We load machine tools and stack crates by hand with parts too heavy for one person. We want a floor-standing six-axis handling robot arm to do this work, and our customers have asked for the same.

1. Volume: 200 arms a year.
2. Payload: 30 kg including the gripper, anywhere within reach. Its centre of gravity may lie 150 mm beyond the tool face and 50 mm off the tool axis.
3. Reach: 1.8 m from the vertical base axis to the tool face. The base must turn through at least 300°.
4. Speed: at least 100°/s on each of the three main axes and 200°/s on each wrist axis.
5. Stand: the foot must fit our 400 mm square stand tops, which take four M16 screws on a 310 mm square.
6. Mass: at most 270 kg, moved by crane.
7. Tool face: ISO 9409-1-50-4-M6. The gripper needs air at 6 bar and electrical signals from a point on the arm behind the wrist.
8. Supply: a separate cabinet, 400 V three-phase, feeds motors rated 9.75 kW in all. One power cable and one signal cable plug in at the foot, and must not be interchangeable.
9. Power cut: the arm must hold its load, and know its position when power returns.
10. Control failure: a runaway base axis must be stopped mechanically before any cable is harmed.
11. Environment: a dry, dusty machine hall. No lubricant may drip on workpieces.
12. Service: our fitters must be able to exchange the complete wrist without resetting its gears.

## Design

**What 30 kg at full stretch asks**

The payload weighs 294 N. Stretched out, its centre lies up to 1.80 m from the shoulder axis J2, 1.05 m from the elbow axis J3 and 0.27 m from the wrist axis J5. The links' own weight is an estimate.

| Axis | Needed at rest | Reducer, rated / peak |
|---|---|---|
| J2 | 294 × 1.80 = 529, links about 780: 1,300 N m | 1,600 / 4,000 |
| J3 | 294 × 1.05 = 309, links about 135: 440 N m | 784 / 1,960 |
| J4, J5 | 294 × 0.27 = 79, wrist about 1: 80 N m | 87 / 204 |
| J6 | 294 × 0.05 = 15 N m | 33 / 73 |

J1 lifts nothing. With about 313 kg m² to turn, reaching 2 rad/s in 0.5 s takes 313 × 4 = 1,250 N m, against 1,600 rated.

**Decisions**

1. **Link lengths.** J2 stands 255 mm ahead of the base axis and 520 mm up. The lower arm is 750 mm long. The forearm runs 165 mm above J3 and is 760 mm long to the wrist centre, with 115 mm more to the tool face. Stretched, this gives 255 + 750 + √(165² + 875²) = 1,895 mm. The wrist centre itself reaches 1,783 mm.

2. **No balancer, and an arm on one side only.** A spring balancer or a second arm cheek would relieve J2. The J2 unit already carries 1,300 N m within its rating, and the main bearings in the reducers are to take the tilting load. J1's unit is tilted by more than those 1,300 N m at rest; this, and what moves add, has still to be checked against its permitted moment. A single arm leaves the other side free for the motors.

3. **Main drives on their axes.** J1 and J2 each use a 3 kW motor and a 156:1 cycloidal reducer. J3 has 2 kW and 129:1. At 80% efficiency J2 gets 14.3 × 156 × 0.8 = 1,780 N m continuously, up to the motor's rated 2,000 rpm or 77°/s at the joint. Acceleration needs more for a moment, which its amplifier allows: 18 A peak against 8 A rated. A hollow J1 reducer would let cables rise through the middle, but would push the motor aside and add a gear stage. I put the motor on the axis and loop the cables round the pedestal.

4. **Wrist motors behind the elbow.** Motors in the wrist would need cables across J4 and J5, which turn ±195° and ±135°. Three motors behind the elbow need none there.
   - J4 turns a C45 tube through a 1:1 belt and a 100:1 strain wave unit. At the nose bearing the tube bears about 230 N m at rest. In its Ø51/Ø36 section that is 230,000 / 9,790 = 23 MPa. The hardest move brings at least 540 N m, or 55 MPa. C45 yields at about 300 MPa, but the corner at the tube's head is drawn sharp: it needs a radius, and a fatigue sum before release.
   - J5 and J6 run through concentric shafts inside that tube, then mitre gears and a 24:30 belt in each fork cheek. Their strain wave units are 100:1 and 50:1.
   - The price is coupling: turning J4 also moves J5 and J6, and J5 moves J6. The controller must cancel this.

5. **Cast aluminium links.** Turret, lower arm, elbow housing and fork are A356. Iron is 2.7 times as dense. The lower arm and its cover, about 24 kg, would gain some 40 kg, and the turret at least as much; together they would take the arm past 270 kg. The base stays in grey iron, since no drive has to move it. The lower arm is closed to a box between its conduit clamps, for stiffness in torsion.

6. **A wrist that comes off whole.** A steel flange on the fork slides onto a Ø68 spigot of the J4 tube. Twelve M8 cone-point screws, driven from outside, meet dimples 0.5 mm behind them and wedge the flange home. I estimate 45 kN of clamping. At a friction of 0.15 and 37 mm radius this holds about 250 N m, against J4's peak of 204. Bending would open the joint at about 770 N m, against 540 in the hardest move. Both figures hang on the clamping force, which has to be measured. Gears and grease stay closed.

7. **Cables round a turning base.** Two loops in Ø32 spring guards roll at 63 mm radius between base and turret. A sheet drum encloses them, with a smooth plastic liner. It is made in two halves, so it comes off with the turret in place. Above it, one Ø40 conduit leads along the arm to a port plate behind the elbow, where the gripper's air and signals come out.

8. **A stop that bends.** A rigid stop would pass the whole blow of a runaway into the castings. Instead the turret's lug meets a soft steel bar, 30 × 25 mm, at 171°. The runaway arm carries ½ × 313 × 2.0² = 630 J. The bar takes about 1,500 J per radian, so it bends 24° and the arm stands near 178°. The loops last to 188°. The bar gives way at 30 × 25² / 4 × 270 MPa / 60 mm = 21 kN, just above the drive's own peak of about 20 kN. At the grade's minimum yield for this thickness, 225 MPa, it would do so at 18 kN, so each batch of bar needs a yield test. The bar can't hold a drive that keeps pushing, so an end switch comes before it: from 156° either way, a steel trip plate under the lug lies over an inductive sensor in the box lid. The plate spans 48°, so one sensor serves both ways and stays tripped up to the bar. A broken wire trips it too. A held key in the cabinet bridges it to drive the arm back slowly.

9. **Grease in, dust out.** O-rings, lip seals and an end cap close the three main reducers and the wrist's two gear rooms, and each of these has an inlet and an outlet plug. The wrist belts run dry under gasketed covers.

**Making 200 sets a year**

- *Sand castings:* the links, covers and base, and the wrist body in ductile iron. This volume doesn't justify die-casting tools. The shapes need draft, cored rooms and 2 to 3 mm of stock on machined faces.
- *Sheet S235, 2 and 4 mm:* drum and connector box, laser cut, then rolled or bent. The box is welded. The trip plate stays flat.
- *Turned parts:* C45 for the tube, long shafts and flanges; 42CrMo4 for the cross shafts; 6061 for pulleys, adapters and cartridges. Seal tracks on the shafts are hardened and ground.
- *Plate and bar:* motor plate and port plate in 6061; stop frame and bars in 12 mm S235; the stop block sawn from bar.
- *Bought:* six braked servo motors with absolute encoders, six reducers, six mitre gears, four belts, sixteen ball bearings, J1's end switch, seals, connectors and conduit.

**Putting it together**

1. Screw the box with its stop and end switch to the base. Screw the trip plate under the turret's lug and fit the J1 and J2 reducers, then set the turret on the pedestal and screw it from below. Turn it until the plate lies over the switch, and set the switch 2 mm below the plate.
2. Fit the J1 and J2 motors, then the lower arm.
3. Build the J4 unit and tube into the elbow housing, hang it on the arm and fit the J3 motor.
4. Build, mesh and grease the wrist on the bench. Slide it onto the tube and drive the twelve cone screws crosswise.
5. Fit the rear belts, motor plate and wrist motors. The J4 and J5 motors go in 4 mm nearer the middle, where their belts are slack, and are then drawn outward to tighten them.
6. Draw the leads in with bare contacts, click these into their shells, and close the covers and drum.

To exchange the wrist, take off the rear cover, the wrist motors with the J6 coupling, and the motor plate. Take the rear bearing, pulley, key and two circlips off the J5 tube, then slacken the cone screws.

**Check against the brief**

1. Volume: the processes suit 200 a year; not costed.
2. Payload: torque met at rest on every axis. The payload tilts the J6 unit's bearing with about 50 N m at rest and 100 N m at 1 g, which the unit's maker must confirm. J4 and J5 have the least room, 80 of 87 N m. At 1 g of payload acceleration they see 160 of 204 N m, so the controller must limit combined starts. A longer gripper means less payload.
3. Reach: met, 1,895 mm at the tool face. Base travel: met, 304°; J1's end switch cuts the drive 4° beyond either end. J3's upward travel ends a little beyond the stretched pose.
4. Speed: met by gearing, with 115, 115, 130, 225, 250 and 285°/s. Torque at speed is to be tested. If J2's motor holds its 3 kW, the joint gets 3,000 × 0.8 / 1.75 = 1,370 N m at 100°/s, against 1,300 at full stretch, but only about 1,200 at 115°/s, which then serves for short moves. At full speed J5 has an estimated 91 N m left.
5. Stand: met, 360 mm foot with four Ø18 holes on a 310 mm square. The connector box overhangs the 400 mm top by about 135 mm at the rear.
6. Mass: to be weighed. The budget is 220 kg, and the estimated masses of the parts add up to about 240. Each of the two eye bolts bears 340 kg in a straight pull, or 240 kg at 45°.
7. Tool face: met, four M6 on a 50 mm circle with a Ø31.5 recess and a Ø6 pin hole. Gripper supply: met, the port plate behind the elbow has an air union for 10 bar, against 6 needed, and a 12-pole signal socket.
8. Supply: met, 3 + 3 + 2 + 0.75 + 0.6 + 0.4 = 9.75 kW. The two plugs are keyed differently.
9. Power cut: every motor has a brake, and two cells keep the turn counts. J2's brake must hold 1,300 / 156 = 8.3 N m; to be tested.
10. Runaway: 178° against 188° by calculation if the drive's power is cut by the impact; to be tested. Missed if the drive keeps pushing at its peak: it would feed in 4,000 × 60 / 204 = 1,180 J per radian of bend, against the bar's 1,500, and bend it far beyond 24°. J1's end switch is there to prevent this. Wired straight into the cabinet's stop circuit, it calls for the cut at 156°, and at 115°/s the lug meets the bar 15 / 115 = 0.13 s later. I won't release the arm until the drive has been shown to go dead within that time, and a full-speed run into the bar has left the cables whole. The bar and its collar are then renewed.
11. Dust and drips: to be tested. The drum leaves a 3 mm gap under the turret. The noses of the wrist covers have no screw, so their soft gaskets are squeezed least there.
12. Wrist exchange: met, since the gears stay in mesh, but the drives behind the elbow must come off first.

Two more weak spots remain. Only about 3 mm of metal parts the grease rooms of elbow and turret from the motor adapters' screw holes; the castings need a leak test, and shallower holes if any grease seeps through. The long wrist shafts turn at up to 5,200 rpm, against an estimated whirling speed of 8,100; a run-up to full speed must show that they don't whirl.

design.py (build123d, millimetres) builds the pieces and their assembly, and ends with product, the parts list, where each made piece names the folder of its shop programs. Its other words: bodies: what moves as one, the first standing still; joins: how the copies of a body hold; joints: a tree, each at 0 in the pose drawn; couples: gears, screws, belts and cables; cables: drawn only; order: each copy with the way it comes from, and how far; show: about six seconds of the product at work; stands: false if it is held, hung or bolted down; mounted: what a wall, door or bench holds; yearly: how many are made in a year; spec: the ratings, loads, sizes and flows of such a product; drives: what moves each axis; tools: tool points with their payload. Part 1 of 5:

FILE: design.py
"""Six-axis handling robot, 1.8 m reach and 30 kg payload: cast links, cycloidal reducers in J1 to J3
and a wrist that three motors behind the elbow drive through concentric shafts."""
import cmath
import math
from bisect import bisect
from collections import namedtuple
from functools import cache
from itertools import accumulate

from build123d import *


# ---------------------------------------------------------------- axes and pose
SHOULDER_X, SHOULDER_Z = 255, 520
ARM_LENGTH = 750
ELBOW_OFFSET = 165
FOREARM_LENGTH = 760
FLANGE_REACH = 115
ARM_LEAN, FOREARM_RISE, WRIST_DROP = 29, 12, 71
JOINT_Y = -116  # output faces of the J2 and J3 reducers

ARM = Pos(SHOULDER_X, 0, SHOULDER_Z) * Rot(0, -90 - ARM_LEAN, 0)  # x runs from J2 to J3
FOREARM = ARM * Pos(ARM_LENGTH, 0, 0) * Rot(0, 90 + ARM_LEAN - FOREARM_RISE, 0) * Pos(0, 0, ELBOW_OFFSET)  # x is J4
WRIST = FOREARM * Pos(FOREARM_LENGTH, 0, 0) * Rot(0, WRIST_DROP, 0)  # x is J6

# ---------------------------------------------------------------- shop sizes
STOCK = 3  # machining stock on castings
DRAFT = 1.5
PLAY = 0.04  # off a spigot that slides into its H7 bore
DOWEL_FIT, BEARING_FIT = 0.02, 0.01  # interference of dowels, and of bearing rings (k5, M6)
CORD, GROOVE = 2.6, (3.6, 2)  # the O-rings, and their groove
Metric = namedtuple("Metric", "pitch clear sink head height key")
M = {3: Metric(0.5, 3.4, 6.2, 5.5, 3, 2.5), 4: Metric(0.7, 4.5, 8, 7, 4, 3), 5: Metric(0.8, 5.5, 9.5, 8.5, 5, 4),
     6: Metric(1, 6.6, 11, 10, 6, 5), 8: Metric(1.25, 9, 15, 13, 8, 6), 10: Metric(1.5, 11, 18, 16, 10, 8),
     12: Metric(1.75, 13.5, 20, 18, 12, 10), 16: Metric(2, 18, 30, 24, 16, 14)}
WASHERS = {4: (4.3, 9, 0.8), 5: (5.3, 10, 1), 10: (10.5, 20, 2), 12: (13, 24, 2.5)}  # ISO 7089
X, Y, Z = Vector(1, 0, 0), Vector(0, 1, 0), Vector(0, 0, 1)
UP, DOWN = (Align.CENTER, Align.CENTER, Align.MIN), (Align.CENTER, Align.CENTER, Align.MAX)


# ---------------------------------------------------------------- places and outlines
def sin(angle):
    return math.sin(math.radians(angle))


def cos(angle):
    return math.cos(math.radians(angle))


def polar(r, angle):
    return r * cos(angle), r * sin(angle)


def aim(origin, z, x=None, spin=0):
    """A place whose z points along z."""
    return Location(Plane(origin, x_dir=x or (Y if abs(z.X) > 0.99 else X), z_dir=z)) * Rot(0, 0, spin)


def lift(place, z):
    return place * Pos(0, 0, z)


def turned_over(place):
    return place * Rot(180, 0, 0)


def spots(place, points):
    return [place * Pos(u, v, 0) for u, v in points]


def ring(place, circle, count, start=0):
    return spots(place, [polar(circle / 2, start + 360 * k / count) for k in range(count)])


def corners(u, v):
    return [(u, v), (-u, v), (-u, -v), (u, -v)]


def side(y):
    """The plane for a side view (x, z) at y."""
    return Plane.XZ.offset(-y)


def outline(*points):
    """A face from corners (u, v) or (u, v, radius)."""
    flat, path = [Vector(p[0], p[1]) for p in points], []
    for k, p in enumerate(points):
        if len(p) < 3 or not p[2]:
            path.append([flat[k]])
            continue
        a, b = (flat[k - 1] - flat[k]).normalized(), (flat[(k + 1) % len(flat)] - flat[k]).normalized()
        half = math.acos(a.dot(b)) / 2
        run = p[2] / math.tan(half)
        path.append([flat[k] + a * run, flat[k] + (a + b).normalized() * (p[2] / math.sin(half) - p[2]), flat[k] + b * run])
    edges = []
    for here, then in zip(path, path[1:] + path[:1]):
        if len(here) == 3:
            edges.append(Edge.make_three_point_arc(*here))
        if (then[0] - here[-1]).length > 1e-6:
            edges.append(Edge.make_line(here[-1], then[0]))
    face = Face(Wire(edges))
    return face if face.normal_at().Z > 0 else -face


def oblong(u0, u1, v0, v1, radius=0):
    return outline((u0, v0, radius), (u1, v0, radius), (u1, v1, radius), (u0, v1, radius))


def disc(r, u=0, v=0):
    return Face(Wire.make_circle(r, Plane((u, v, 0))))


def slab(face, y0, y1):
    """A side view, drawn out from y0 to y1."""
    return Solid.extrude(side(y0) * face, (0, y1 - y0, 0))


def drafted(face, y0, y1, parting=0, angle=DRAFT):
    """A side view, drawn out from the parting to y0 and y1 with draft."""
    near = Solid.extrude_taper(face, (0, 0, parting - y0), angle)
    far = Solid.extrude_taper(face, (0, 0, y1 - parting), angle).mirror(Plane.XY)
    return side(parting) * near.fuse(far).solid()


def blended(first, second, radius):
    """Two bodies of a casting, with a fillet where they meet."""
    with BuildPart() as both:
        add(first)
        add(second)
        fillet(both.edges(Select.NEW), radius)
    return both.part


def floored(face, depth, radius):
    """A cored pocket that rises from its floor, with all its inside corners rounded."""
    pocket = Solid.extrude(face, face.normal_at() * depth)
    mouth = pocket.faces().sort_by(Axis(face.center(), face.normal_at()))[-1].edges()
    return pocket.fillet(radius, [e for e in pocket.edges() if e not in mouth and is_corner(pocket, e)])


def is_corner(solid, edge):
    normals = [f.normal_at(edge @ 0.5) for f in solid.faces() if edge in f.edges()]
    return normals[0].dot(normals[-1]) < 0.99


def softened(face, half, radius, far=None):
    """A drafted side view from -half to half, or to far, with the edges of both flanks rounded."""
    block = drafted(face, -half, far or half)
    flanks = block.faces().sort_by(Axis.Y)
    return block.fillet(radius, [*flanks[0].edges(), *flanks[-1].edges()])


def chamfered(profile):
    """A profile of (r, z) or (r, z, chamfer), with its chamfers drawn out."""
    points = []
    for k, p in enumerate(profile):
        for q in (profile[k - 1], profile[(k + 1) % len(profile)]) if len(p) > 2 and p[2] else ():
            part = p[2] / math.dist(p[:2], q[:2])
            points.append((p[0] + (q[0] - p[0]) * part, p[1] + (q[1] - p[1]) * part))
        if len(p) < 3 or not p[2]:
            points.append(tuple(p[:2]))
    return points


def section(profile):
    """Half the section of a round piece, ready to revolve about z."""
    return Plane.XZ * outline(*chamfered(profile))


def spun(profile):
    return Solid.revolve(section(profile), 360, Axis.Z)


# ---------------------------------------------------------------- machined features
# Each stands at a place whose z points out of the metal. over: metal above that place; cast: the hole that is there already.
Flat = namedtuple("Flat", "name place length width over")
Seat = namedtuple("Seat", "name place d depth cast over lead", defaults=(0, 0, 0))  # with a lead-in it is a fit, H7
Spigot = namedtuple("Spigot", "name place d depth over")
Drill = namedtuple("Drill", "name places d depth over end", defaults=(0, "through"))  # end: through, flat, point (140 degrees), steep (118), reamed
Tap = namedtuple("Tap", "name places d depth through pitch", defaults=(False, 0))
Dimple = namedtuple("Dimple", "name places d pilot depth")  # a 90 degree countersink on a pilot hole
Channel = namedtuple("Channel", "name place circle width depth")  # for an O-ring in a face
Slot = namedtuple("Slot", "name place length width depth")  # along the place's x


def pitch_of(tap):
    return tap.pitch or M[tap.d].pitch


def sunk(name, places, m, grip, over, washer=False):
    """Counterbored holes; the places are where the heads or their washers bear."""
    return [Drill(name + " counterbores", places, WASHERS[m][1] + 1 if washer else M[m].sink, 0, over, "flat"), Drill(name + " holes", places, M[m].clear, grip, over)]


def dowel_slot(name, place, d, depth):
    """Where a pilot or another dowel locates a piece, this dowel only clocks it, in a slot that points at the other"""
    return Slot(name, place, d + 2, d + PLAY, depth)


def slot_outline(slot):
    with BuildSketch() as plan:
        SlotOverall(slot.length, slot.width)
    return plan.face()


def machined(features):
    """The metal that these features take away."""
    for f in features:
        if isinstance(f, Flat):
            cuts = [f.place * Solid.extrude(oblong(-f.length / 2, f.length / 2, -f.width / 2, f.width / 2), (0, 0, f.over + 3))]
        elif isinstance(f, Spigot):
            cuts = [f.place * spun([(f.d / 2, -f.depth), (f.d / 2 + 20, -f.depth), (f.d / 2 + 20, f.over), (f.d / 2, f.over)])]
        elif isinstance(f, Channel):
            cuts = [f.place * Solid.revolve(Plane.XZ * oblong((f.circle - f.width) / 2, (f.circle + f.width) / 2, -f.depth, 0.5), 360, Axis.Z)]
        elif isinstance(f, Slot):
            cuts = [lift(f.place, -f.depth) * Solid.extrude(slot_outline(f), (0, 0, f.depth + 0.5))]
        elif isinstance(f, Dimple):
            r, pilot = f.d / 2, f.pilot / 2
            cuts = [place * spun([(0, -f.depth - 0.6 * pilot), (pilot, -f.depth), (pilot, pilot - r), (r + 0.5, 0.5), (0, 0.5)]) for place in f.places]
        elif isinstance(f, Seat):
            r, inner, top = f.d / 2, (f.cast / 2 - 3) * (f.cast > 200), f.over + 0.5
            mouth = [(r, -f.lead), (r + f.lead, 0), (r + f.lead, top)] if f.lead else [(r, top)]
            cuts = [f.place * spun([(inner, -f.depth), (r, -f.depth), *mouth, (inner, top)])]
        else:
            r = f.d / 2
            if isinstance(f, Tap) and not f.through:
                core, floor = r - pitch_of(f) / 2, -f.depth - 3 * pitch_of(f)
                end = [(0, floor - 0.36 * core), (core, floor), (core, -f.depth), (r, -f.depth)]
            elif isinstance(f, Drill) and f.end == "reamed":
                end = [(0, -f.depth - 1 - 0.36 * r), (r - 0.1, -f.depth - 1), (r - 0.1, -f.depth), (r, -f.depth)]
            elif isinstance(f, Drill) and f.end != "through":
                end = [(0, -f.depth - r * {"flat": 0, "point": 0.36, "steep": 0.6}[f.end]), (r, -f.depth)]
            else:
                end = [(0, -f.depth - 0.5), (r, -f.depth - 0.5)]
            top = getattr(f, "over", 0) + 0.5
            tool = spun([*end, (r, top), (0, top)])
            cuts = [place * tool for place in f.places]
        yield cuts


def machine(features):
    for cuts in machined(features):
        add(cuts, mode=Mode.SUBTRACT)


# ---------------------------------------------------------------- drive units
# Cycloidal reducers: z = 0 is the flange's seat, the output looks along +z, the adapter's seat lies behind
Cycloidal = namedtuple("Cycloidal", "d flange circle m pilot pilot_length gear_d gear_length out_d out_z motor out_m out_holes plug dowel ratio")
CASE_SCREWS = 12
CLUSTERS = [[polar(70, a - 19), polar(70, a), polar(70, a + 19), polar(47, a)] for a in (60, 180, 300)]
ROWS = [[polar(49, a + b) for b in (-33, 0, 33)] for a in (90, 270)]
RV160 = Cycloidal(238, 22, 222, 10, 202, 30, 180, 52, 179, 40, 75, 10, tuple(sum(CLUSTERS, [])), polar(50, 240), (70, 0), 156)
RV80 = Cycloidal(189, 18, 175, 8, 160, 24, 144, 42, 140, 34, 61, 12, tuple(sum(ROWS, [])), polar(33, 180), (49, 0), 129)
OUTPUT_RECESS, DOWEL = 4, 10
# Servo motors with brake and encoder: z = 0 is the flange's face, the shaft looks along +z
Servo = namedtuple("Servo", "frame length flange circle m pilot pilot_length shaft shaft_length key")
MOTOR_3KW = Servo(130, 265, 14, 145, 8, 110, 5, 22, 55, 6)
MOTOR_2KW = MOTOR_3KW._replace(length=240)
MOTOR_750W = Servo(80, 160, 8, 90, 6, 70, 3, 19, 35, 6)
MOTOR_400W = Servo(60, 135, 7, 70, 5, 50, 3, 14, 30, 5)
MOTOR_600W = MOTOR_400W._replace(length=162)

ADAPTER, ADAPTER_D, ADAPTER_PILOT, ADAPTER_SPIGOT, ADAPTER_CIRCLE = 14, 176, 110, 8, 160  # the plate between reducer and motor

PEDESTAL_Z = 124  # output face of the J1 reducer
J1_SEAT = aim((0, 0, PEDESTAL_Z + RV160.out_z), -Z)
J2_SEAT = aim((SHOULDER_X, JOINT_Y + RV160.out_z, SHOULDER_Z), -Y)
J3_SEAT = aim((0, JOINT_Y + RV80.out_z, -ELBOW_OFFSET), -Y)  # on the forearm


def adapter_seat(seat, rv):
    return turned_over(lift(seat, -rv.motor))


def room_floor(seat, rv):
    """The floor of a reducer's room, and its thickness."""
    return lift(seat, -rv.gear_length - 2), rv.motor - rv.gear_length - 2


def reducer_seats(joint, seat, rv, sunk_by=0):
    """Case seat, pilot bore and screw circle of a cycloidal reducer, and the seat of its motor adapter. Both pilots are bored from the reducer's side."""
    back, (floor, wall) = adapter_seat(seat, rv), room_floor(seat, rv)
    return [Seat(f"{joint} case seat", seat, rv.d + (2 if sunk_by else 20), 0, rv.gear_d + 8, sunk_by + STOCK + 1),
            Seat(f"{joint} case pilot", seat, rv.pilot, rv.pilot_length + 1, rv.gear_d + 8, 0, 1),
            Tap(f"{joint} case screws", ring(seat, rv.circle, CASE_SCREWS, 15), rv.m, 2 * rv.m + 3),
            Seat(f"{joint} adapter seat", back, ADAPTER_D + 2, 0, ADAPTER_PILOT - 2 * STOCK, STOCK + 2),
            Seat(f"{joint} adapter pilot", floor, ADAPTER_PILOT, wall + STOCK + 1, ADAPTER_PILOT - 2 * STOCK, 1, 0.5),
            Seat(f"Mouth of the {joint} adapter pilot", back, ADAPTER_PILOT, 3, ADAPTER_PILOT, 0, 1),
            Tap(f"{joint} adapter screws", ring(back, ADAPTER_CIRCLE, 4), 8, 13)]


def grease_port(name, places, depth, thread=11):
    """A way into a room that holds grease, tapped for a taper plug M10 x 1."""
    return [Drill(f"{name} way", places, 9, depth, 0, "steep"), Tap(f"{name} plug", places, 10, thread, True, 1)]


def reducer_room(rv, front, pocket, back, sunk_by=0, corner=2):
    """Half the section of the cored room for a reducer and its motor, from z = front to z = -back."""
    r, floor, hole = rv.gear_d / 2 + 4, -rv.gear_length - 2, ADAPTER_PILOT / 2 - STOCK
    mouth = [(r, STOCK), (rv.d / 2 + 1 - STOCK, STOCK), (rv.d / 2 + 1 - STOCK, front)] if sunk_by else [(r, front)]
    return Plane.XZ * outline((0, -back), (pocket, -back), (pocket, -rv.motor - STOCK, 3), (hole, -rv.motor - STOCK),
                              (hole, floor), (r, floor, corner), *mouth, (0, front))


# ---------------------------------------------------------------- base
FOOT, FOOT_HEIGHT, ANCHOR_SQUARE = 360, 20, 310
PEDESTAL_R, PEDESTAL_WALL, PEDESTAL_TOP = 102, 15, 21
DRUM_R, DRUM_SHEET, DRUM_Z0, DRUM_Z1 = 172, 2, 21, 225
RING_WALL, RING_Z = 14, 36  # the ring that carries the drum and the box
CLIP_ANGLE, CLIP_R = 52, 165  # the harness is held where its loops begin
CLIPS = [Rot(0, 0, 180 + s * CLIP_ANGLE) * Pos(CLIP_R, 0, RING_Z) for s in (1, -1)]
ANCHORS = spots(aim((0, 0, FOOT_HEIGHT - 1), Z), corners(ANCHOR_SQUARE / 2, ANCHOR_SQUARE / 2))  # the site's four M16 go with its floor plate, and are left out
J1_OUTPUT_SCREWS = spots(aim((0, 0, PEDESTAL_Z - PEDESTAL_TOP), -Z), RV160.out_holes)
LOCATING_HOLES = spots(aim((0, 0, FOOT_HEIGHT), Z), corners(131, 165))
BOX_PAD_X, BOX_PAD_HALF = -127, 85
BOX_FEET, EARTH_AT = [(-143, y) for y in (-66, -22, 22, 66)], (-162, 0)
# The drum is two like halves, which come off sideways with the turret in place. Their angles count from the front.
DRUM_START, DRUM_END, DRUM_EDGE = 0.2, 143.2, 4.2
DRUM_HALVES = [Location(), Rot(0, 0, -DRUM_START - DRUM_END)]
DRUM_EDGES, DRUM_EDGE_Z, DRUM_FOOT_Z = (DRUM_START + DRUM_EDGE, DRUM_END - DRUM_EDGE), (100, 170), 29
DRUM_FOOT_HOLES = [(a, DRUM_FOOT_Z) for a in (DRUM_EDGES[0], DRUM_START + DRUM_END - 90, 90, DRUM_EDGES[1])]
DRUM_EDGE_HOLES = [(a, z) for a in DRUM_EDGES for z in DRUM_EDGE_Z]


def radial(r, holes, frames=(Location(),)):
    """Places that look away from the z axis, from (angle, z)."""
    return [frame * Rot(0, 0, a) * aim((r, 0, z), X) for frame in frames for a, z in holes]


PEDESTAL_RIM = aim((0, 0, PEDESTAL_Z + OUTPUT_RECESS), Z)
BASE_DRAINS = Drill("Drain and tooling holes", ring(aim((0, 0, FOOT_HEIGHT), Z), 250, 4, 45), M[6].clear, FOOT_HEIGHT + STOCK)
J1_GREASE_WAY = aim((J1_SEAT * Pos(*RV160.plug, RV160.out_z)).position, Z)
J1_GREASE_PORT = aim((-88, J1_GREASE_WAY.position.Y, PEDESTAL_Z - 11), -X)  # reached through the box
BASE_PORT = [Drill("J1 grease spot", [J1_GREASE_PORT], 12, 0, 8, "steep"),
             *grease_port("J1 grease", [J1_GREASE_PORT], J1_GREASE_WAY.position.X - J1_GREASE_PORT.position.X + 6),
             Drill("J1 grease riser", [J1_GREASE_WAY], 8, 10, 0, "steep")]
BASE_CUTS = [Flat("Underside", aim((0, 0, 0), -Z), FOOT + 4, FOOT + 4, STOCK),
             *sunk("J1 output screw", J1_OUTPUT_SCREWS, RV160.out_m, PEDESTAL_TOP, 3),
             Flat("Pedestal top", PEDESTAL_RIM, 2 * PEDESTAL_R + 4, 2 * PEDESTAL_R + 4, STOCK),
             Seat("J1 output pilot", PEDESTAL_RIM, RV160.out_d, OUTPUT_RECESS, 0, 0, 1),
             dowel_slot("J1 dowel", PEDESTAL_RIM * Pos(*RV160.dowel, -OUTPUT_RECESS), DOWEL, DOWEL + 1),
             Seat("Ring top", aim((0, 0, RING_Z), Z), 2 * DRUM_R + 10, 0, 256, STOCK),
             Spigot("Drum seat", aim((0, 0, RING_Z), Z), 2 * DRUM_R - 0.4, RING_Z - DRUM_Z0, STOCK),
             *sunk("Anchor", ANCHORS, 16, FOOT_HEIGHT - 1, 1),
             Drill("Locating holes", LOCATING_HOLES, 8, FOOT_HEIGHT + 2, 0, "reamed"),
             Tap("Box screws", spots(aim((0, 0, RING_Z), Z), BOX_FEET), 12, 24),
             Tap("Earth screw", spots(aim((0, 0, RING_Z), Z), [EARTH_AT]), 5, 11),
             Tap("Harness clip screws", CLIPS, 5, 10),
             Tap("Drum screws", radial(DRUM_R - 0.2, DRUM_FOOT_HOLES, DRUM_HALVES), 5, 8)]


@cache
def base_skin():
    top = PEDESTAL_Z + OUTPUT_RECESS + STOCK
    with BuildPart() as base:
        with BuildSketch(Plane.XY.offset(-STOCK)):
            RectangleRounded(FOOT, FOOT, 18)
        extrude(amount=FOOT_HEIGHT + STOCK, taper=2)
        fillet(base.faces().sort_by(Axis.Z)[-1].edges(), 2)
        revolve(Plane.XZ * outline((0, 10), (DRUM_R + 4.5, 10), (DRUM_R + 4.5, FOOT_HEIGHT), (DRUM_R + 2, FOOT_HEIGHT, 2), (DRUM_R + 1.5, RING_Z + STOCK), (DRUM_R - RING_WALL, RING_Z + STOCK),
                                   (DRUM_R - RING_WALL - 1, FOOT_HEIGHT, 4), (PEDESTAL_R + 2, FOOT_HEIGHT, 8), (PEDESTAL_R - 1, top), (0, top)))
        with BuildSketch(Plane.XY.offset(FOOT_HEIGHT - 5)):  # pad under the box
            add(oblong(-DRUM_R, BOX_PAD_X, -BOX_PAD_HALF, BOX_PAD_HALF, 8))
            Circle(DRUM_R - 2, mode=Mode.INTERSECT)
        extrude(amount=RING_Z + STOCK - FOOT_HEIGHT + 5, taper=2)
    return base.part


@cache
def base_room():
    r, ceiling = PEDESTAL_R - PEDESTAL_WALL, PEDESTAL_Z - PEDESTAL_TOP - 2
    with BuildPart() as room:
        revolve(Plane.XZ * outline((0, -10), (r + 2, -10), (r - 1, ceiling, 4), (0, ceiling)))
    return room.part


@cache
def make_base():
    with BuildPart() as base:
        add(base_skin())
        add(base_room(), mode=Mode.SUBTRACT)
        machine([*BASE_CUTS, *BASE_PORT, BASE_DRAINS])
    return base.part


# ---------------------------------------------------------------- turret
RIM_R, RIM_Z0, RIM_Z1 = 184, 228, 255
WALL_R, WELL_R, SKIRT_Z = 148, 135, 300
PLATFORM_X, PLATFORM_Z, WALL_END = -120, 275, (-86, 380)
SHOULDER_R, SHOULDER_Y0, SHOULDER_Y1, PYLON_WALL = 130, -108, 110, 13
BACK_SLOPE, BACK_RUN, CHIN_SLOPE, CHIN_RUN = 59, 238, 29, 155  # the tangents that carry the shoulder
PLATFORM_STEP = [(*WALL_END, 12), (PLATFORM_X, PLATFORM_Z, 12), (-200, PLATFORM_Z)]
HUB_R, SHOULDER_POCKET_R = 127, 119
BOSS_Z, CONDUIT_AT, BRANCH_AT, BRANCH_D = 345, (-144, -42), (-149, 12), 25
CONDUIT_D, CONDUIT_THREAD, CONDUIT_BORE, HARNESS_D = 40, 36, 28, 34
PAD_Z = 668
STOP_LUG_HALF = 17
LUG_FACE = aim((206, 0, 230.5), -Z)  # it carries the trip plate of J1's end switch
LUG_SCREWS = spots(LUG_FACE, [(-10, 0), (4, 0)])
SHOULDER_EYE, PLATFORM_EYE = aim((160, -10, PAD_Z - 2), Z), aim((-144, 66, PLATFORM_Z - 3), Z, spin=75)  # each ring turns 4 clear of the casting
J2_LEAD_HOLE = Pos(165, 80, 290) * Rot(0, 21.5, 0) * aim((0, 0, 0), X, Z)
HUB_CLIP_Z = 207
HUB_CLIPS = [Rot(0, 0, 180 + s * CLIP_ANGLE) * aim((HUB_R, 0, HUB_CLIP_Z), X, Z) for s in (1, -1)]  # they carry the harness's loops round
TURRET_VENTS = [lift(adapter_seat(seat, RV160), STOCK) * Pos(*polar(95, a)) for seat, a in ((J1_SEAT, 225), (J2_SEAT, 315))]
TURRET_FITTING, TURRET_BRANCH = [aim((*p, BOSS_Z), Z) for p in (CONDUIT_AT, BRANCH_AT)]
SHOULDER_SINK = J2_SEAT.position.Y - SHOULDER_Y0
TURRET_CUTS = [*reducer_seats("J1", J1_SEAT, RV160),
               Seat("Shoulder face", lift(J2_SEAT, SHOULDER_SINK), 2 * SHOULDER_R + 2, 0, RV160.d - 4, STOCK),
               *reducer_seats("J2", J2_SEAT, RV160, SHOULDER_SINK),
               Flat("Conduit boss", aim((-151, -17, BOSS_Z), Z), 64, 110, STOCK),
               Drill("Harness way", [TURRET_FITTING], HARNESS_D, BOSS_Z - RIM_Z0),
               Tap("Conduit fitting", [TURRET_FITTING], CONDUIT_THREAD, 14, True, 2),
               Drill("Way of the J1 and J2 leads", [TURRET_BRANCH], BRANCH_D, BOSS_Z - RIM_Z0),
               Drill("Eye bolt seats", [SHOULDER_EYE, PLATFORM_EYE], 31, 0, 3, "flat"),
               Tap("Eye bolts", [SHOULDER_EYE, PLATFORM_EYE], 12, 24),
               Flat("Lug face", LUG_FACE, 42, 40, 4),
               Tap("Lug screws", LUG_SCREWS, 6, 14)]
TURRET_HOLES = [Drill("Way of the J2 leads", [J2_LEAD_HOLE], BRANCH_D, PYLON_WALL + 8, 2, "steep"),
                Tap("Harness clip screws", HUB_CLIPS, 5, 10),
                *grease_port("Grease outlet", TURRET_VENTS, RV160.motor + STOCK - RV160.gear_length + 4)]

# The casting is screwed to its fixture through these holes, which the reducers' flanges cover
TOOLING_HOLES = [ring(seat, RV160.circle, 6, 30) for seat in (J1_SEAT, J2_SEAT)]
TURRET_TOOLING = [Drill("Tooling holes", sum(TOOLING_HOLES, []), M[6].clear, RV160.motor + STOCK + 1, STOCK),
                  *[Drill("Tooling counterbores", places, 16, 6, over + STOCK, "steep") for places, over in zip(TOOLING_HOLES, (0, SHOULDER_SINK))]]


def turret_flank():
    """The side view: the wall sweeps up from the platform into the shoulder."""
    axis = Vector(SHOULDER_X, SHOULDER_Z)
    back, front = axis + polar(SHOULDER_R, BACK_SLOPE + 90), axis + polar(SHOULDER_R, CHIN_SLOPE - 90)
    knee, chin = back - polar(BACK_RUN, BACK_SLOPE), front - polar(CHIN_RUN, CHIN_SLOPE)
    with BuildSketch() as flank:
        add(outline((-200, RIM_Z0 + 8), (WALL_R - 3, RIM_Z0 + 8), (chin.X, chin.Y, 90), (front.X, front.Y), (back.X, back.Y), (knee.X, knee.Y, 125), *PLATFORM_STEP))
        add(disc(SHOULDER_R, SHOULDER_X, SHOULDER_Z))
    return flank.face()


def tower():
    """The round wall and the flat sides of the shoulder, with their rim rounded."""
    with BuildSketch(Plane.XY.offset(RIM_Z0)) as plan:
        Circle(WALL_R)
        add(oblong(0, 400, SHOULDER_Y0 + 2, SHOULDER_Y1))
        fillet([v for v in plan.vertices() if 50 < v.X < 200], 40)
    block = (Solid.extrude(plan.sketch.face(), (0, 0, 450)) & drafted(turret_flank(), -RIM_R - 6, RIM_R + 6, angle=1)).solid()
    walls = [e for f in block.faces() if abs(f.normal_at().Z) < 1e-4 and (f.geom_type == GeomType.CYLINDER or abs(f.normal_at().Y) > 0.99) for e in f.edges()]
    return block.fillet(6, [e for e in walls if e.bounding_box().max.Z > RIM_Z1 and e.bounding_box().size.X > 0.01])


@cache
def turret_skin():
    hub_z = J1_SEAT.position.Z - STOCK
    with BuildPart() as turret:
        revolve(Plane.XZ * outline((0, RIM_Z0 - 5), (RIM_R, RIM_Z0 - 5), (RIM_R, RIM_Z1, 6), (WALL_R - 1, SKIRT_Z, 40), (WALL_R - 1, 330), (0, 330)))
        add(drafted(outline((-200, RIM_Z0), (340, RIM_Z0), (340, WALL_END[1]), *PLATFORM_STEP), -RIM_R - 6, RIM_R + 6, angle=1), mode=Mode.INTERSECT)
        add(tower())
        add(J2_SEAT * spun([(0, SHOULDER_SINK - 10), (SHOULDER_R - 2.4, SHOULDER_SINK - 10), (SHOULDER_R - 2.7, SHOULDER_SINK + STOCK), (0, SHOULDER_SINK + STOCK)]))
        add(softened(outline((134, 550, 5), (284, 600, 5), (282, PAD_Z, 5), (141, PAD_Z, 5)), 31, 3, 11))  # pad of the lifting eye
        add(softened(outline((170, 230, 4), (219, 227, 4), (219, 260, 8), (160, 264, 4)), STOP_LUG_HALF, 3))  # stop lug
        add(softened(oblong(-201, -165, 248, 286, 4), 10, 2))  # rear lug
        with BuildSketch(Plane.XY.offset(RIM_Z1)):  # boss of the harness
            add(outline((-172, -70, 22), (PLATFORM_X + 8, -70, 8), (PLATFORM_X + 8, 36, 8), (-172, 36, 18), (-179, 0)))
        boss = extrude(amount=100, taper=2, mode=Mode.PRIVATE)
        add(boss & drafted(oblong(-200, -100, RIM_Z0, BOSS_Z + STOCK + 1), -80, 80, angle=1))
        add(drafted(oblong(-140, 140, hub_z - 1, 240), -140, 140, angle=0.8) & Solid.make_cylinder(HUB_R, 400))
    return turret.part


@cache
def turret_room():
    floor = J1_SEAT.position.Z + RV160.motor + STOCK
    with BuildPart() as room:
        revolve(Plane.XZ * outline((0, floor), (WELL_R, floor, 16), (WELL_R - 3, 640), (0, 640)))
        with Locations((PLATFORM_X, 0, 400)):
            Box(40, 300, 600, align=(Align.MAX, Align.CENTER, Align.CENTER), mode=Mode.SUBTRACT)
        add(J1_SEAT * Solid.revolve(reducer_room(RV160, 10, 80, 90), 360, Axis.Z))
        with BuildSketch(mode=Mode.PRIVATE) as hollow:  # inside the pylon
            add(outline((70, 280), (146, 280, 10), (172, 342, 60), (262, 395), (150, 490), (94, 468), (70, 430)))
            add(disc(SHOULDER_R - 2, SHOULDER_X, SHOULDER_Z), mode=Mode.SUBTRACT)
            fillet(hollow.vertices().filter_by(lambda v: v.Y > 380), 5)
        pylon = slab(hollow.sketch.face(), SHOULDER_Y0 + 2 + PYLON_WALL, SHOULDER_Y1 - PYLON_WALL)
        flanks = pylon.faces().sort_by(Axis.Y)
        add(pylon.fillet(4, [*flanks[0].edges(), *flanks[-1].edges()]))
    return room.part


@cache
def shoulder_room():
    with BuildPart() as room:
        add(J2_SEAT * Solid.revolve(reducer_room(RV160, SHOULDER_SINK + 8, SHOULDER_POCKET_R, SHOULDER_Y1 - J2_SEAT.position.Y + 6, True), 360, Axis.Z))
        add(Solid.make_cylinder(WELL_R + 9, 700) & slab(oblong(0, 200, 0, 700), 0, 100), mode=Mode.SUBTRACT)  # the wall toward the well
    return room.part


@cache
def make_turret():
    with BuildPart() as turret:
        add(turret_skin())
        add([turret_room(), shoulder_room()], mode=Mode.SUBTRACT)
        machine(TURRET_CUTS + TURRET_HOLES + TURRET_TOOLING)
    return turret.part


# ---------------------------------------------------------------- lower arm
ARM_HALF, J2_BOSS_R, J3_BOSS_R = 92, 121, 100
J2_RECESS_R, J3_RECESS_R, RECESS_Y = 84, 65, -160
ARM_PARTING, ARM_BACK_Y, CHANNEL_Y = -150, -138, -151
BOW_X, BOW_Y, BOW_R = 360, -209, 3000  # crown and radius of the bowed rim
ARM_COVER, COVER_GAP = 7, 0.5
# Against torsion a wall closes the arm to a box between the clamps, and its flanks are solid beside the two openings: 250 kN m a radian
CHANNEL_EDGE = [(92, 53, 10), (205, 42, 30), (260, 78, 30), (324, 78, 20), (344, 61, 20), (372, 61, 20), (392, 78, 20), (455, 78, 30), (505, 42, 30), (610, 54, 100), (675, 53, 10)]
CLOSING_X, CLOSING_WALL = (216, 497), 8
CLAMPS_X, CLAMP_Y, CLAMP_SCREW, CONDUIT_Y = (178, 535), -153, 28, -175
COVER_SCREWS_X, COVER_SCREW_Z = (113, 358, 609), 72
ARM_FACE_Y = JOINT_Y + OUTPUT_RECESS
# The output screws bear on hard washers, which keep the casting under 180 MPa at their full preload.
J2_GRIP, J3_GRIP = 30, 28.5
J2_OUTPUT_SCREWS = spots(aim((0, JOINT_Y - J2_GRIP, 0), -Y), RV160.out_holes)
J3_OUTPUT_SCREWS = spots(aim((ARM_LENGTH, JOINT_Y - J3_GRIP, 0), -Y), RV80.out_holes)
ARM_PORTS = [aim((x, RECESS_Y, 0), -Y) * Pos(*rv.plug) for x, rv in ((0, RV160), (ARM_LENGTH, RV80))]
CLAMPS = [aim((x, CLAMP_Y, 0), -Y) for x in CLAMPS_X]
CLAMP_HOLES = [(0, -CLAMP_SCREW), (0, CLAMP_SCREW)]
CLAMP_SEATS = [p for place in CLAMPS for p in spots(place, CLAMP_HOLES)]
# The casting is screwed to its fixture through these holes, which the cover and the housings hide
ARM_TOOLING_HOLES = [aim((x, ARM_FACE_Y, s * z), Y) for x, z in ((0, 103), (ARM_LENGTH, 82)) for s in (-1, 1)]
ARM_TOOLING = [Drill("Tooling holes", ARM_TOOLING_HOLES, M[6].clear, 77, STOCK), Drill("Tooling counterbores", ARM_TOOLING_HOLES, 16, 6, STOCK, "steep")]


def bow(x):
    return BOW_Y + BOW_R - math.sqrt(BOW_R ** 2 - (x - BOW_X) ** 2)


COVER_SEATS = [aim((x, round(bow(x)) + 3, z), -Y) for x in COVER_SCREWS_X for z in (-COVER_SCREW_Z, COVER_SCREW_Z)]
COVER_GRIP = 5
ARM_CUTS = [*[cut for joint, x, r, rv in (("J2", 0, J2_BOSS_R, RV160), ("J3", ARM_LENGTH, J3_BOSS_R, RV80)) for cut in (
                Flat(f"{joint} boss", aim((x, ARM_FACE_Y, 0), Y), 2 * r + 40, 2 * r + 4, STOCK),
                Seat(f"{joint} output pilot", aim((x, ARM_FACE_Y, 0), Y), rv.out_d, OUTPUT_RECESS, 0, 0, 1),
                dowel_slot(f"{joint} dowel", aim((x, JOINT_Y, 0), Y) * Pos(*rv.dowel), DOWEL, DOWEL + 1))],
            *sunk("J2 output screw", J2_OUTPUT_SCREWS, RV160.out_m, J2_GRIP, JOINT_Y - J2_GRIP - RECESS_Y, True),
            *sunk("J3 output screw", J3_OUTPUT_SCREWS, RV80.out_m, J3_GRIP, JOINT_Y - J3_GRIP - RECESS_Y, True),
            *grease_port("Grease", ARM_PORTS, JOINT_Y - RECESS_Y + 0.5),
            Drill("Clamp seats", CLAMP_SEATS, 20, 0, 2, "flat"),
            Tap("Clamp screws", CLAMP_SEATS, 5, 9),
            Drill("Cover seats", COVER_SEATS, 18, 0, 5, "flat"),
            Tap("Cover screws", COVER_SEATS, 5, 13)]


@cache
def arm_outline(inset=0):
    with BuildSketch() as plan:
        Circle(J2_BOSS_R - inset)
        with Locations((ARM_LENGTH, 0)):
            Circle(J3_BOSS_R - inset)
        Rectangle(ARM_LENGTH, 2 * (ARM_HALF - inset), align=(Align.MIN, Align.CENTER))
        fillet([v for v in plan.vertices() if abs(v.Y) > 1], 110 + inset)
    return plan.face()


def under_bow(rise, y1):
    """All that lies between the bow, raised by rise, and y1."""
    arc = Edge.make_three_point_arc(*[(x, bow(x) - rise, -150) for x in (-150, BOW_X, 880)])
    rim = Wire([arc, *Wire.make_polygon([arc @ 1, (880, y1, -150), (-150, y1, -150), arc @ 0], close=False).edges()])
    return Solid.extrude(Face(rim), (0, 0, 300))


@cache
def arm_skin():
    face = ARM_FACE_Y + STOCK
    with BuildPart() as arm:
        add(drafted(arm_outline(), BOW_Y - 5, face + 5, ARM_PARTING))
        back = outline((-150, -250), (-150, face), (108, face, 40), (160, ARM_BACK_Y, 70), (ARM_LENGTH - 150, ARM_BACK_Y, 70), (ARM_LENGTH - 96, face, 40), (900, face), (900, -250))
        extrude(back, 150, both=True, mode=Mode.INTERSECT)
        fillet([e for e in arm.edges() if e.bounding_box().min.Y > ARM_BACK_Y - 1 and e.bounding_box().size.X > 1], 7)
        add(under_bow(0, 0), mode=Mode.INTERSECT)
    return arm.part


@cache
def arm_room():
    top = BOW_Y - 6
    with BuildPart() as room:
        channel = side(CHANNEL_Y) * outline(*[(x, -z, r) for x, z, r in CHANNEL_EDGE], *reversed(CHANNEL_EDGE))
        extrude(channel, CHANNEL_Y - top)
        add(under_bow(-CLOSING_WALL, 0), mode=Mode.INTERSECT)
        fillet(room.edges() - room.edges().filter_by(Axis.Y), 3)
        add(floored(channel, CHANNEL_Y - top, 3) - slab(oblong(*CLOSING_X, -ARM_HALF, ARM_HALF), top, 0))  # the two openings
        for recess in (disc(J2_RECESS_R) + oblong(0, 100, -55, 55), disc(J3_RECESS_R, ARM_LENGTH)):
            add(floored(side(RECESS_Y) * recess.face(), RECESS_Y - top, 2.5))
        for x, rv, groups in ((0, RV160, CLUSTERS), (ARM_LENGTH, RV80, ROWS)):
            with BuildSketch(side(RECESS_Y)):  # a shallow field round each group of screws
                for holes in groups:
                    add(Pos(x, 0) * outline(*holes))
                offset(amount=WASHERS[rv.out_m][1] / 2 + 1)
            extrude(amount=-2)
        with Locations([lift(p, 2) for p in CLAMP_SEATS]):
            Cylinder(8, CHANNEL_Y - CLAMP_Y + 3, align=DOWN, mode=Mode.SUBTRACT)
    return room.part


@cache
def make_lower_arm():
    with BuildPart() as arm:
        add(arm_skin())
        add(arm_room(), mode=Mode.SUBTRACT)
        machine(ARM_CUTS + ARM_TOOLING)
    return arm.part


ARM_COVER_PARTING = -166
ARM_COVER_CUTS = [Drill("Boss faces", [turned_over(p) for p in COVER_SEATS], 18, 0, 2, "flat"),
                  *sunk("Cover screw", [lift(p, COVER_GRIP) for p in COVER_SEATS], 5, COVER_GRIP, 8)]


@cache
def arm_cover_skin():
    with BuildPart() as cover:
        extrude(side(ARM_COVER_PARTING) * arm_outline(0.4), 60, taper=DRAFT)
        add(under_bow(ARM_COVER + COVER_GAP, 0), mode=Mode.INTERSECT)
        fillet(cover.faces().sort_by(Axis.Y)[0].edges(), 6)
    return cover.part


@cache
def arm_cover_room():
    with BuildPart() as room:
        add(under_bow(COVER_GAP, ARM_COVER_PARTING + 2))
        with BuildSketch(side(ARM_COVER_PARTING)) as keyholes:
            Circle(J2_RECESS_R)
            add(outline((30, -61), (CLAMPS_X[0] + 2, -39), (CLAMPS_X[0] + 2, 39), (30, 61)))
            add(outline((ARM_LENGTH - 40, -50), (ARM_LENGTH - 40, 50), (ARM_LENGTH - 140, 52), (CLAMPS_X[1] - 2, 39), (CLAMPS_X[1] - 2, -39), (ARM_LENGTH - 140, -52)))
            with Locations((CLAMPS_X[0] - 3, 0), (CLAMPS_X[1] + 3, 0)):
                Circle(39.6)
            with Locations((ARM_LENGTH, 0)):
                Circle(J3_RECESS_R)
        extrude(amount=60)
        with Locations([lift(p, -2) for p in COVER_SEATS]):
            Cylinder(7, 9, align=UP, mode=Mode.SUBTRACT)
    return room.part


@cache
def make_arm_cover():
    with BuildPart() as cover:
        add(arm_cover_skin())
        add(arm_cover_room(), mode=Mode.SUBTRACT)
        machine(ARM_COVER_CUTS)
    return cover.part


# ---------------------------------------------------------------- elbow housing, along J4
REAR_X, PLATE, NOSE_X = -110, 10, 414
PLATE_X = REAR_X - PLATE
ELBOW_R, ELBOW_POCKET_R, ELBOW_Y0, ELBOW_Y1, ELBOW_WALL = 104, 93, -108, 75, 9
KEEL_HALF, KEEL_Z, GUSSET_HALF = 50, -150, 38
# x, half width, bottom, top, corner radius
ELBOW_ROWS = [(REAR_X - STOCK - 3, 128, -62, 72, 28), (-40, 128, -62, 75, 28), (20, 121, -62, 74, 33), (70, 101, -63, 71, 45), (120, 78, -63, 66, 58),
              (175, 64, -62, 62, 62), (240, 62, -62, 62, 62), (330, 63.5, -63.5, 63.5, 63.5), (NOSE_X + STOCK + 2, 65, -65, 65, 65)]
PADS = [aim((x, 0, z), Z) for x, z in ((-60, 87), (130, 77), (322, 75))]
PAD_LENGTH, PAD_WIDTH = 38, 50
# Hollow strain wave unit of J4: z = 0 is the flange's seat, the output looks along +z
Wave = namedtuple("Wave", "d flange circle screws m pilot back out_d out_z out_circle out_screws out_m out_depth ratio")
WAVE4 = Wave(115, 9, 102, 12, 4, 90, 36.5, 76, 12, 57, 12, 4, 6, 100)  # size 25, the largest that the housing takes
J4_SEAT = aim((-35.5, 0, 0), X)
NOSE_BEARING, NOSE_BEARING_X = (80, 100, 10), 388
PLATE_SCREWS = [(y, z) for y in (-118, 118) for z in (-28, 36)] + [(-70, 63), (70, 63), (-28, -138), (28, -138)]
PLATE_DOWELS = [(-119, 4), (119, 4)]
J3_LEAD_WAY = (-14, -112)
ELBOW_SINK = J3_SEAT.position.Y - ELBOW_Y0
J3_ROOM_CORNER = 6  # it keeps 3 of metal between the grease and the ends of the adapter's screw holes


def rear_face(x):
    """The place on J4 that looks back; its x and y are the forearm's -y and z."""
    return aim((x, 0, 0), -X, -Y)


ELBOW_CUTS = [Seat("Elbow face", lift(J3_SEAT, ELBOW_SINK), 2 * ELBOW_R + 1, 0, RV80.d - 4, STOCK),
              *reducer_seats("J3", J3_SEAT, RV80, ELBOW_SINK),
              Flat("Rear face", rear_face(REAR_X) * Pos(0, -40), 262, 236, STOCK + 3),
              Seat("J4 case seat", turned_over(J4_SEAT), WAVE4.d + 3, 0, WAVE4.pilot - 2 * STOCK, STOCK),
              Seat("J4 case pilot", turned_over(J4_SEAT), WAVE4.pilot, 17, WAVE4.pilot - 2 * STOCK, 0, 0.5),
              Tap("Motor plate screws", spots(rear_face(REAR_X), PLATE_SCREWS), 6, 14),
              Drill("Motor plate dowels", spots(rear_face(REAR_X), PLATE_DOWELS), 6 - DOWEL_FIT, 10, 0, "reamed"),
              Drill("Way of the J3 leads", spots(rear_face(REAR_X), [J3_LEAD_WAY]), 25, 50, 0, "point"),
              Flat("Nose", aim((NOSE_X, 0, 0), X), 136, 136, STOCK + 2),
              Seat("Nose bearing and seal", aim((NOSE_X, 0, 0), X), NOSE_BEARING[1] - BEARING_FIT, NOSE_X - NOSE_BEARING_X, 92, 0, 1),
              *[Flat("Pad", place, PAD_LENGTH + 4, PAD_WIDTH + 4, 2) for place in PADS],
              Tap("Pad holes", [p for place in PADS for p in spots(place, [(0, -15), (0, 15)])], 6, 10)]

J3_DRAIN = aim((0, J3_SEAT.position.Y + 35, -ELBOW_OFFSET - ELBOW_R - 1), -Z)
GUSSET_BLEND = 12
NOSE_PORTS = [Rot(a, 0, 0) * aim((400, 64.6, 0), Y) for a in (30, -10)]  # grease goes in and out between nose bearing and seal
NOSE_VENT = aim((360, -64, 0), -Y)
ELBOW_HOLES = [*grease_port("Nose grease", NOSE_PORTS, 11, 8), Drill("Way to the nose seal", NOSE_PORTS, 3, 16, 0, "steep"), *grease_port("Vent", [NOSE_VENT], 20),
               Tap("J4 case screws", ring(turned_over(J4_SEAT), WAVE4.circle, WAVE4.screws, 15), WAVE4.m, 9),
               *grease_port("Grease outlet", [J3_DRAIN], ELBOW_R - RV80.gear_d / 2)]


def rounded_section(x, half, bottom, top, radius):
    """A section across J4, with draft to both sides."""
    drop = half * math.tan(math.radians(DRAFT))
    r = min(radius, half - 0.4, (top - bottom) / 2 - 0.2)
    points = [(0, bottom), (half, bottom + drop, r), (half, top - drop, r), (0, top), (-half, top - drop, r), (-half, bottom + drop, r)]
    return Plane.YZ.offset(x) * outline(*points)


def lofted(rows, x0, x1, wall=0, count=16):
    """A body through the rows, at even steps on curves that don't overshoot them."""
    xs = [row[0] for row in rows]
    rates = [[(v - u) / (b[0] - a[0]) for u, v in zip(a, b)] for a, b in zip(rows, rows[1:])]
    slopes = [rates[0], *([2 * p * q / (p + q) if p * q > 0 else 0 for p, q in zip(a, b)] for a, b in zip(rates, rates[1:])), rates[-1]]
    sections = []
    for i in range(count):
        x = x0 + (x1 - x0) * i / (count - 1)
        k = min(max(bisect(xs, x) - 1, 0), len(rows) - 2)
        h = xs[k + 1] - xs[k]
        t = (x - xs[k]) / h
        _, half, bottom, top, r = [(1 + 2 * t) * (1 - t) ** 2 * a + t * (1 - t) ** 2 * h * p + t * t * (3 - 2 * t) * b + t * t * (t - 1) * h * q
                                   for a, b, p, q in zip(rows[k], rows[k + 1], slopes[k], slopes[k + 1])]
        sections.append(rounded_section(x, half - wall, bottom + wall, top - wall, r - wall).outer_wire())
    return Solid.make_loft(sections)


def elbow_trim():
    """Gives both ends their stock and draft."""
    return drafted(oblong(REAR_X - STOCK - 2.5, NOSE_X + STOCK + 1, -300, 120), -135, 135, angle=1)


@cache
def elbow_skin():
    with BuildPart() as elbow:
        gusset = softened(outline((30, -190, 16), (88, -222, 16), (272, -26, 16), (30, -26, 16)), GUSSET_HALF, 14)
        barrel = outline((0, ELBOW_Y0 - STOCK), (ELBOW_R - 1, ELBOW_Y0 - STOCK), (ELBOW_R + 2, 0), (ELBOW_R, ELBOW_Y1, 4), (0, ELBOW_Y1))
        add(blended(lofted(ELBOW_ROWS, ELBOW_ROWS[0][0], ELBOW_ROWS[-1][0]), gusset, GUSSET_BLEND))
        add(blended(Pos(0, 0, -ELBOW_OFFSET) * Solid.revolve(barrel, 360, Axis.Y), gusset, GUSSET_BLEND))
        add(softened(oblong(-66, 56, -105, -20, 12), -ELBOW_Y0 - 9, 10, ELBOW_Y1 - 5))  # saddle between barrel and body
        add(softened(oblong(REAR_X - 30, -40, KEEL_Z, -20, 15), KEEL_HALF, 14))
        for pad in PADS:
            x, _, z = pad.position
            add(drafted(oblong(x - PAD_LENGTH / 2, x + PAD_LENGTH / 2, z - 24, z + 2), -PAD_WIDTH / 2, PAD_WIDTH / 2))
        add(elbow_trim(), mode=Mode.INTERSECT)
    return elbow.part

@cache
def elbow_room():
    """Belt chamber, bulkhead and the tube round J4"""
    seat = J4_SEAT.position.X
    with BuildPart() as room:
        add(lofted(ELBOW_ROWS, seat + 16, NOSE_BEARING_X - 22, ELBOW_WALL, 12))
        add(slab(outline((112, -40), (112, -165, 6), (228, -56, 6), (228, -40)), -GUSSET_HALF + ELBOW_WALL + 1, GUSSET_HALF - ELBOW_WALL - 1))
        add(floored(Plane(rear_face(seat - STOCK)) * (oblong(-110, 110, -50, 56, 16) + disc(WAVE4.d / 2 + 3)).face(), seat - STOCK - REAR_X + 8, 3))
        keel = oblong(REAR_X - 8, -60, -126, -40) - disc(ELBOW_R, 0, -ELBOW_OFFSET)
        add(slab(keel.face(), -KEEL_HALF + 12, KEEL_HALF - 12))
        r = WAVE4.pilot / 2 - STOCK
        add(aim((0, 0, 0), X) * spun([(0, seat - 5), (r, seat - 5), (r, 300), (46, 320), (46, NOSE_X + 8), (0, NOSE_X + 8)]))
    return room.part


@cache
def elbow_barrel_room():
    with BuildPart() as room:
        add(J3_SEAT * Solid.revolve(reducer_room(RV80, ELBOW_SINK + 4, ELBOW_POCKET_R, ELBOW_Y1 - J3_SEAT.position.Y + 4, True, J3_ROOM_CORNER), 360, Axis.Z))
    return room.part


@cache
def make_elbow_housing():
    with BuildPart() as elbow:
        add(elbow_skin())
        add([elbow_room(), elbow_barrel_room()], mode=Mode.SUBTRACT)
        machine(ELBOW_CUTS + ELBOW_HOLES)
    return elbow.part


# ---------------------------------------------------------------- rear cover
TAIL_X, TAIL_WALL, COVER_WALL = -335, 10, 5
COVER_ROWS = [(PLATE_X + 6, 128, -62, 72, 28), (TAIL_X - 2, 121, -47, 55, 24)]
KEEL_SLOPE = 25
POSTS = corners(24, 36.5)
POST_BOSS_D, POST_SEAT_X = 13, TAIL_X + TAIL_WALL + 2  # bosses inside the tail, faced in one set-up with the rim
POST_SEATS = spots(aim((POST_SEAT_X, 0, 0), X), POSTS)
PORT_LENGTH, PORT_HEIGHT, PORT_PLATE = 146, 68, 6
PORT_SEAT = aim((-221, -136, 4), -Y)
PORT_SCREWS = corners(64, 26)
HATCH_SIZE, HATCH_SHEET = (74, 56), 1.5
HATCH_SEAT = aim((PLATE_X, 0, KEEL_Z), -Z) * Rot(0, -KEEL_SLOPE, 0) * Pos(-148, 0, 1)
HATCH_SCREWS = corners(30, 21)
TAIL_SCREWS = spots(rear_face(TAIL_X + 6), POSTS)
REAR_COVER_CUTS = [Flat("Rim", aim((PLATE_X, 0, -40), X), 262, 236, STOCK + 3),
                   Drill("Post seats", POST_SEATS, POST_BOSS_D + 2, 0, 22, "flat"),
                   *sunk("Post screw", TAIL_SCREWS, 5, POST_SEAT_X - TAIL_SCREWS[0].position.X, 8),
                   Flat("Port face", PORT_SEAT, PORT_LENGTH + 10, PORT_HEIGHT + 10, 5),
                   Tap("Port plate screws", spots(PORT_SEAT, PORT_SCREWS), 5, 10),
                   Flat("Hatch face", HATCH_SEAT, HATCH_SIZE[0] + 8, HATCH_SIZE[1] + 6, 2),
                   Seat("Hatch", HATCH_SEAT, 42, 7),
                   Tap("Hatch screws", spots(HATCH_SEAT, HATCH_SCREWS), 4, 6.5, True)]


def keel_outline(wall):
    rise = math.tan(math.radians(KEEL_SLOPE))
    z0, x0, x1 = KEEL_Z + wall / cos(KEEL_SLOPE), PLATE_X + 30, TAIL_X + 14 + wall
    return outline((x0, z0, 15), (x0, 0, 15), (x1, 0, 15), (x1, z0 + (PLATE_X - x1) * rise, 15), (PLATE_X, z0, 15))


def rear_cover_trim():
    return drafted(oblong(TAIL_X - 20, PLATE_X + STOCK + 2, -200, 120), -145, 145, angle=1)


@cache
def rear_cover_skin():
    with BuildPart() as cover:
        loft([rounded_section(*row) for row in COVER_ROWS], ruled=True)
        add(drafted(oblong(TAIL_X - 1, 0, -200, 120), -135, 135, angle=1), mode=Mode.INTERSECT)
        fillet([e for e in cover.edges() if e.bounding_box().max.X < TAIL_X + 5 and abs(e.center().Y) > 1], 11)
        add(softened(keel_outline(0), KEEL_HALF, 14))
        with BuildSketch(Plane(lift(PORT_SEAT, 2))):
            RectangleRounded(PORT_LENGTH, PORT_HEIGHT, 8)
        extrude(amount=-30, taper=-3)
        with BuildSketch(side(0)) as pad:
            with Locations(Pos(HATCH_SEAT.position.X, HATCH_SEAT.position.Z) * Rot(0, 0, -KEEL_SLOPE) * Pos(0, 1.5)):
                Rectangle(HATCH_SIZE[0] + 2, 7)
        add(drafted(pad.sketch_local.face(), -HATCH_SIZE[1] / 2, HATCH_SIZE[1] / 2))
        add(rear_cover_trim(), mode=Mode.INTERSECT)
    return cover.part


@cache
def rear_cover_room():
    with BuildPart() as room:
        w = COVER_WALL
        loft([rounded_section(x, half - w, bottom + w, top - w, r - w) for x, half, bottom, top, r in COVER_ROWS], ruled=True)
        add(slab(oblong(TAIL_X + TAIL_WALL, PLATE_X + 5.5, -200, 120), -140, 140), mode=Mode.INTERSECT)
        fillet(room.faces().sort_by(Axis.X)[0].edges(), 2.5)
        add(softened(keel_outline(w), KEEL_HALF - w, 14 - w) & slab(oblong(TAIL_X, PLATE_X + 5.5, -200, 120), -140, 140))
        with BuildSketch(Plane(lift(PORT_SEAT, 4))):
            RectangleRounded(PORT_LENGTH - 32, PORT_HEIGHT - 14, 12)
        extrude(amount=-30)
        with Locations([lift(p, STOCK) for p in POST_SEATS]):
            Cylinder(POST_BOSS_D / 2, TAIL_WALL, align=DOWN, mode=Mode.SUBTRACT)
    return room.part


@cache
def make_rear_cover():
    with BuildPart() as cover:
        add(rear_cover_skin())
        add(rear_cover_room(), mode=Mode.SUBTRACT)
        machine(REAR_COVER_CUTS)
    return cover.part


# ---------------------------------------------------------------- fork
NECK_X, NECK_R0, NECK_R1, NECK_BLEND = 428, 65, 56, 20
CHEEK_R, CHEEK_X, WAIST, CHEEK_Y = 60, 578, 53, 85
GAP_X, GAP_HALF, POCKET_Y = 632, 51, 62
BEVEL_X = 590  # apex of the mitre gears
NECK_PILOT, NECK_SPIGOT, NECK_CIRCLE, NECK_SCREWS, FRONT_BORE = 84, 8, 108, 12, 80
CARTRIDGE_D, CARTRIDGE_FLANGE, CARTRIDGE_CIRCLE = 56, 74, 65
WAVE5 = Wave(107, 10, 98, 8, 5, 90, 13.5, 76, 36, 54, 8, 6, 9, 100)  # size 25, the largest that the cheek takes
WAVE6 = Wave(89, 10, 80, 8, 4, 50, 16, 60, 38, 47, 8, 5, 9, 50)
WRIST_COVER_SCREWS = [(x, z * s) for x, z in ((543, 31), (694, 45)) for s in (-1, 1)]
# Each wrist belt runs under a ball bearing on an eccentric bush, which sets its length by 1.2 either way
IDLER_AT, IDLER_Y, THROW = (662, 20), 81, 2.5


def cheek(sign, y, x=0, z=0):
    """A place on the left (1) or right (-1) cheek that looks outward."""
    return aim((x, sign * y, z), Y * sign)


def idler_screw(s, y=IDLER_Y):
    return cheek(s, y, IDLER_AT[0] - THROW, -s * IDLER_AT[1])


def cheek_cuts(s):
    j5, bevel = cheek(s, POCKET_Y, FOREARM_LENGTH), cheek(s, POCKET_Y, BEVEL_X)
    return [Flat("Cheek", cheek(s, CHEEK_Y, (CHEEK_X + FOREARM_LENGTH) / 2), 310, 128, STOCK),
            Seat("J5 flange seat", j5, WAVE5.d + 1.5, 0, WAVE5.pilot - 2 * STOCK, CHEEK_Y - POCKET_Y),
            Seat("J5 bore", j5, WAVE5.pilot, POCKET_Y - GAP_HALF + 1, WAVE5.pilot - 2 * STOCK, 0, 0.5),
            Tap("J5 flange screws", ring(j5, WAVE5.circle, WAVE5.screws, 22.5), WAVE5.m, POCKET_Y - GAP_HALF, True),
            Seat("Cartridge seat", bevel, CARTRIDGE_FLANGE + 2, 0, CARTRIDGE_D - 2 * STOCK, STOCK),
            Seat("Cartridge bore", bevel, CARTRIDGE_D, 36, CARTRIDGE_D - 2 * STOCK, 0, 1),
            Tap("Cartridge screws", ring(bevel, CARTRIDGE_CIRCLE, 4, 45), 4, 11),
            Drill("Idler seat", [idler_screw(s)], 24, 0, 2, "flat"),
            Tap("Idler screw", [idler_screw(s)], 6, 12),
            Tap("Cover screws", [cheek(s, CHEEK_Y, *p) for p in WRIST_COVER_SCREWS], 4, 10)]


FORK_CUTS = [*cheek_cuts(1), *cheek_cuts(-1),
             Flat("Neck face", rear_face(NECK_X), 136, 136, STOCK + 1),
             Seat("Neck pilot", rear_face(NECK_X), NECK_PILOT, NECK_SPIGOT + 1, FRONT_BORE - STOCK, 0, 1),
             Tap("Neck screws", ring(rear_face(NECK_X), NECK_CIRCLE, NECK_SCREWS), 6, 14),
             Seat("Bore of the end cap", aim((GAP_X, 0, 0), X), FRONT_BORE, 12, FRONT_BORE - STOCK)]
# The mitre gears run in semi-fluid gear grease, NLGI 00: 0.7 l in the fork and 0.08 l in the wrist body, two thirds of each room.
# O-rings and lip seals close both rooms, and each has an inlet and an outlet
FORK_PORTS = [aim((BEVEL_X, 0, -61), -Z), aim((477, 0, 61.8), Z)]
FORK_HOLES = [*grease_port("Grease inlet", FORK_PORTS[:1], 24), *grease_port("Grease outlet", FORK_PORTS[1:], 17, 13)]


@cache
def cheek_outline(inset=0):
    """Two round ends and a hollow waist."""
    half, dip = (FOREARM_LENGTH - CHEEK_X) / 2, CHEEK_R - WAIST
    hollow = (half ** 2 + dip ** 2) / (2 * dip) - CHEEK_R
    angle, r = math.degrees(math.asin(half / (hollow + CHEEK_R))), CHEEK_R - inset
    rear, front, z = CHEEK_X + r * sin(angle), FOREARM_LENGTH - r * sin(angle), r * cos(angle)
    with BuildSketch() as plan:
        with BuildLine():
            ThreePointArc((rear, z), (CHEEK_X - r, 0), (rear, -z))
            ThreePointArc((rear, -z), (CHEEK_X + half, inset - WAIST), (front, -z))
            ThreePointArc((front, -z), (FOREARM_LENGTH + r, 0), (front, z))
            ThreePointArc((front, z), (CHEEK_X + half, WAIST - inset), (rear, z))
        make_face()
    return plan.face()


def fork_trim():
    return drafted(oblong(NECK_X - STOCK - 1, 700, -80, 80), -80, 80, angle=1)


@cache
def fork_skin():
    """The right half is drafted and blended, and the left is its mirror."""
    half = CHEEK_Y + STOCK
    with BuildPart() as fork:
        neck = aim((0, 0, 0), X, Z) * spun([(0, NECK_X - 6), (NECK_R0 + 0.3, NECK_X - 6), (NECK_R1, CHEEK_X), (0, CHEEK_X)])
        add(blended(side(half) * Solid.extrude_taper(cheek_outline(-3), (0, 0, 2 * half), 1), neck & fork_trim(), NECK_BLEND))
        split(bisect_by=Plane.XZ)
        mirror(about=Plane.XZ)
    return fork.part


@cache
def cheek_pocket():
    """The belt pocket of the right cheek, with its bosses."""
    floor = POCKET_Y + STOCK - 0.5
    with BuildPart() as pocket:
        plan = cheek_outline(7) - [disc(7.5, *p) for p in WRIST_COVER_SCREWS]
        add(floored(side(-floor) * plan.face(), CHEEK_Y + STOCK + 1 - floor, 2.5))
        with Locations(idler_screw(-1, floor)):
            Cylinder(10, IDLER_Y + 2 - floor, align=UP, mode=Mode.SUBTRACT)
    return pocket.part
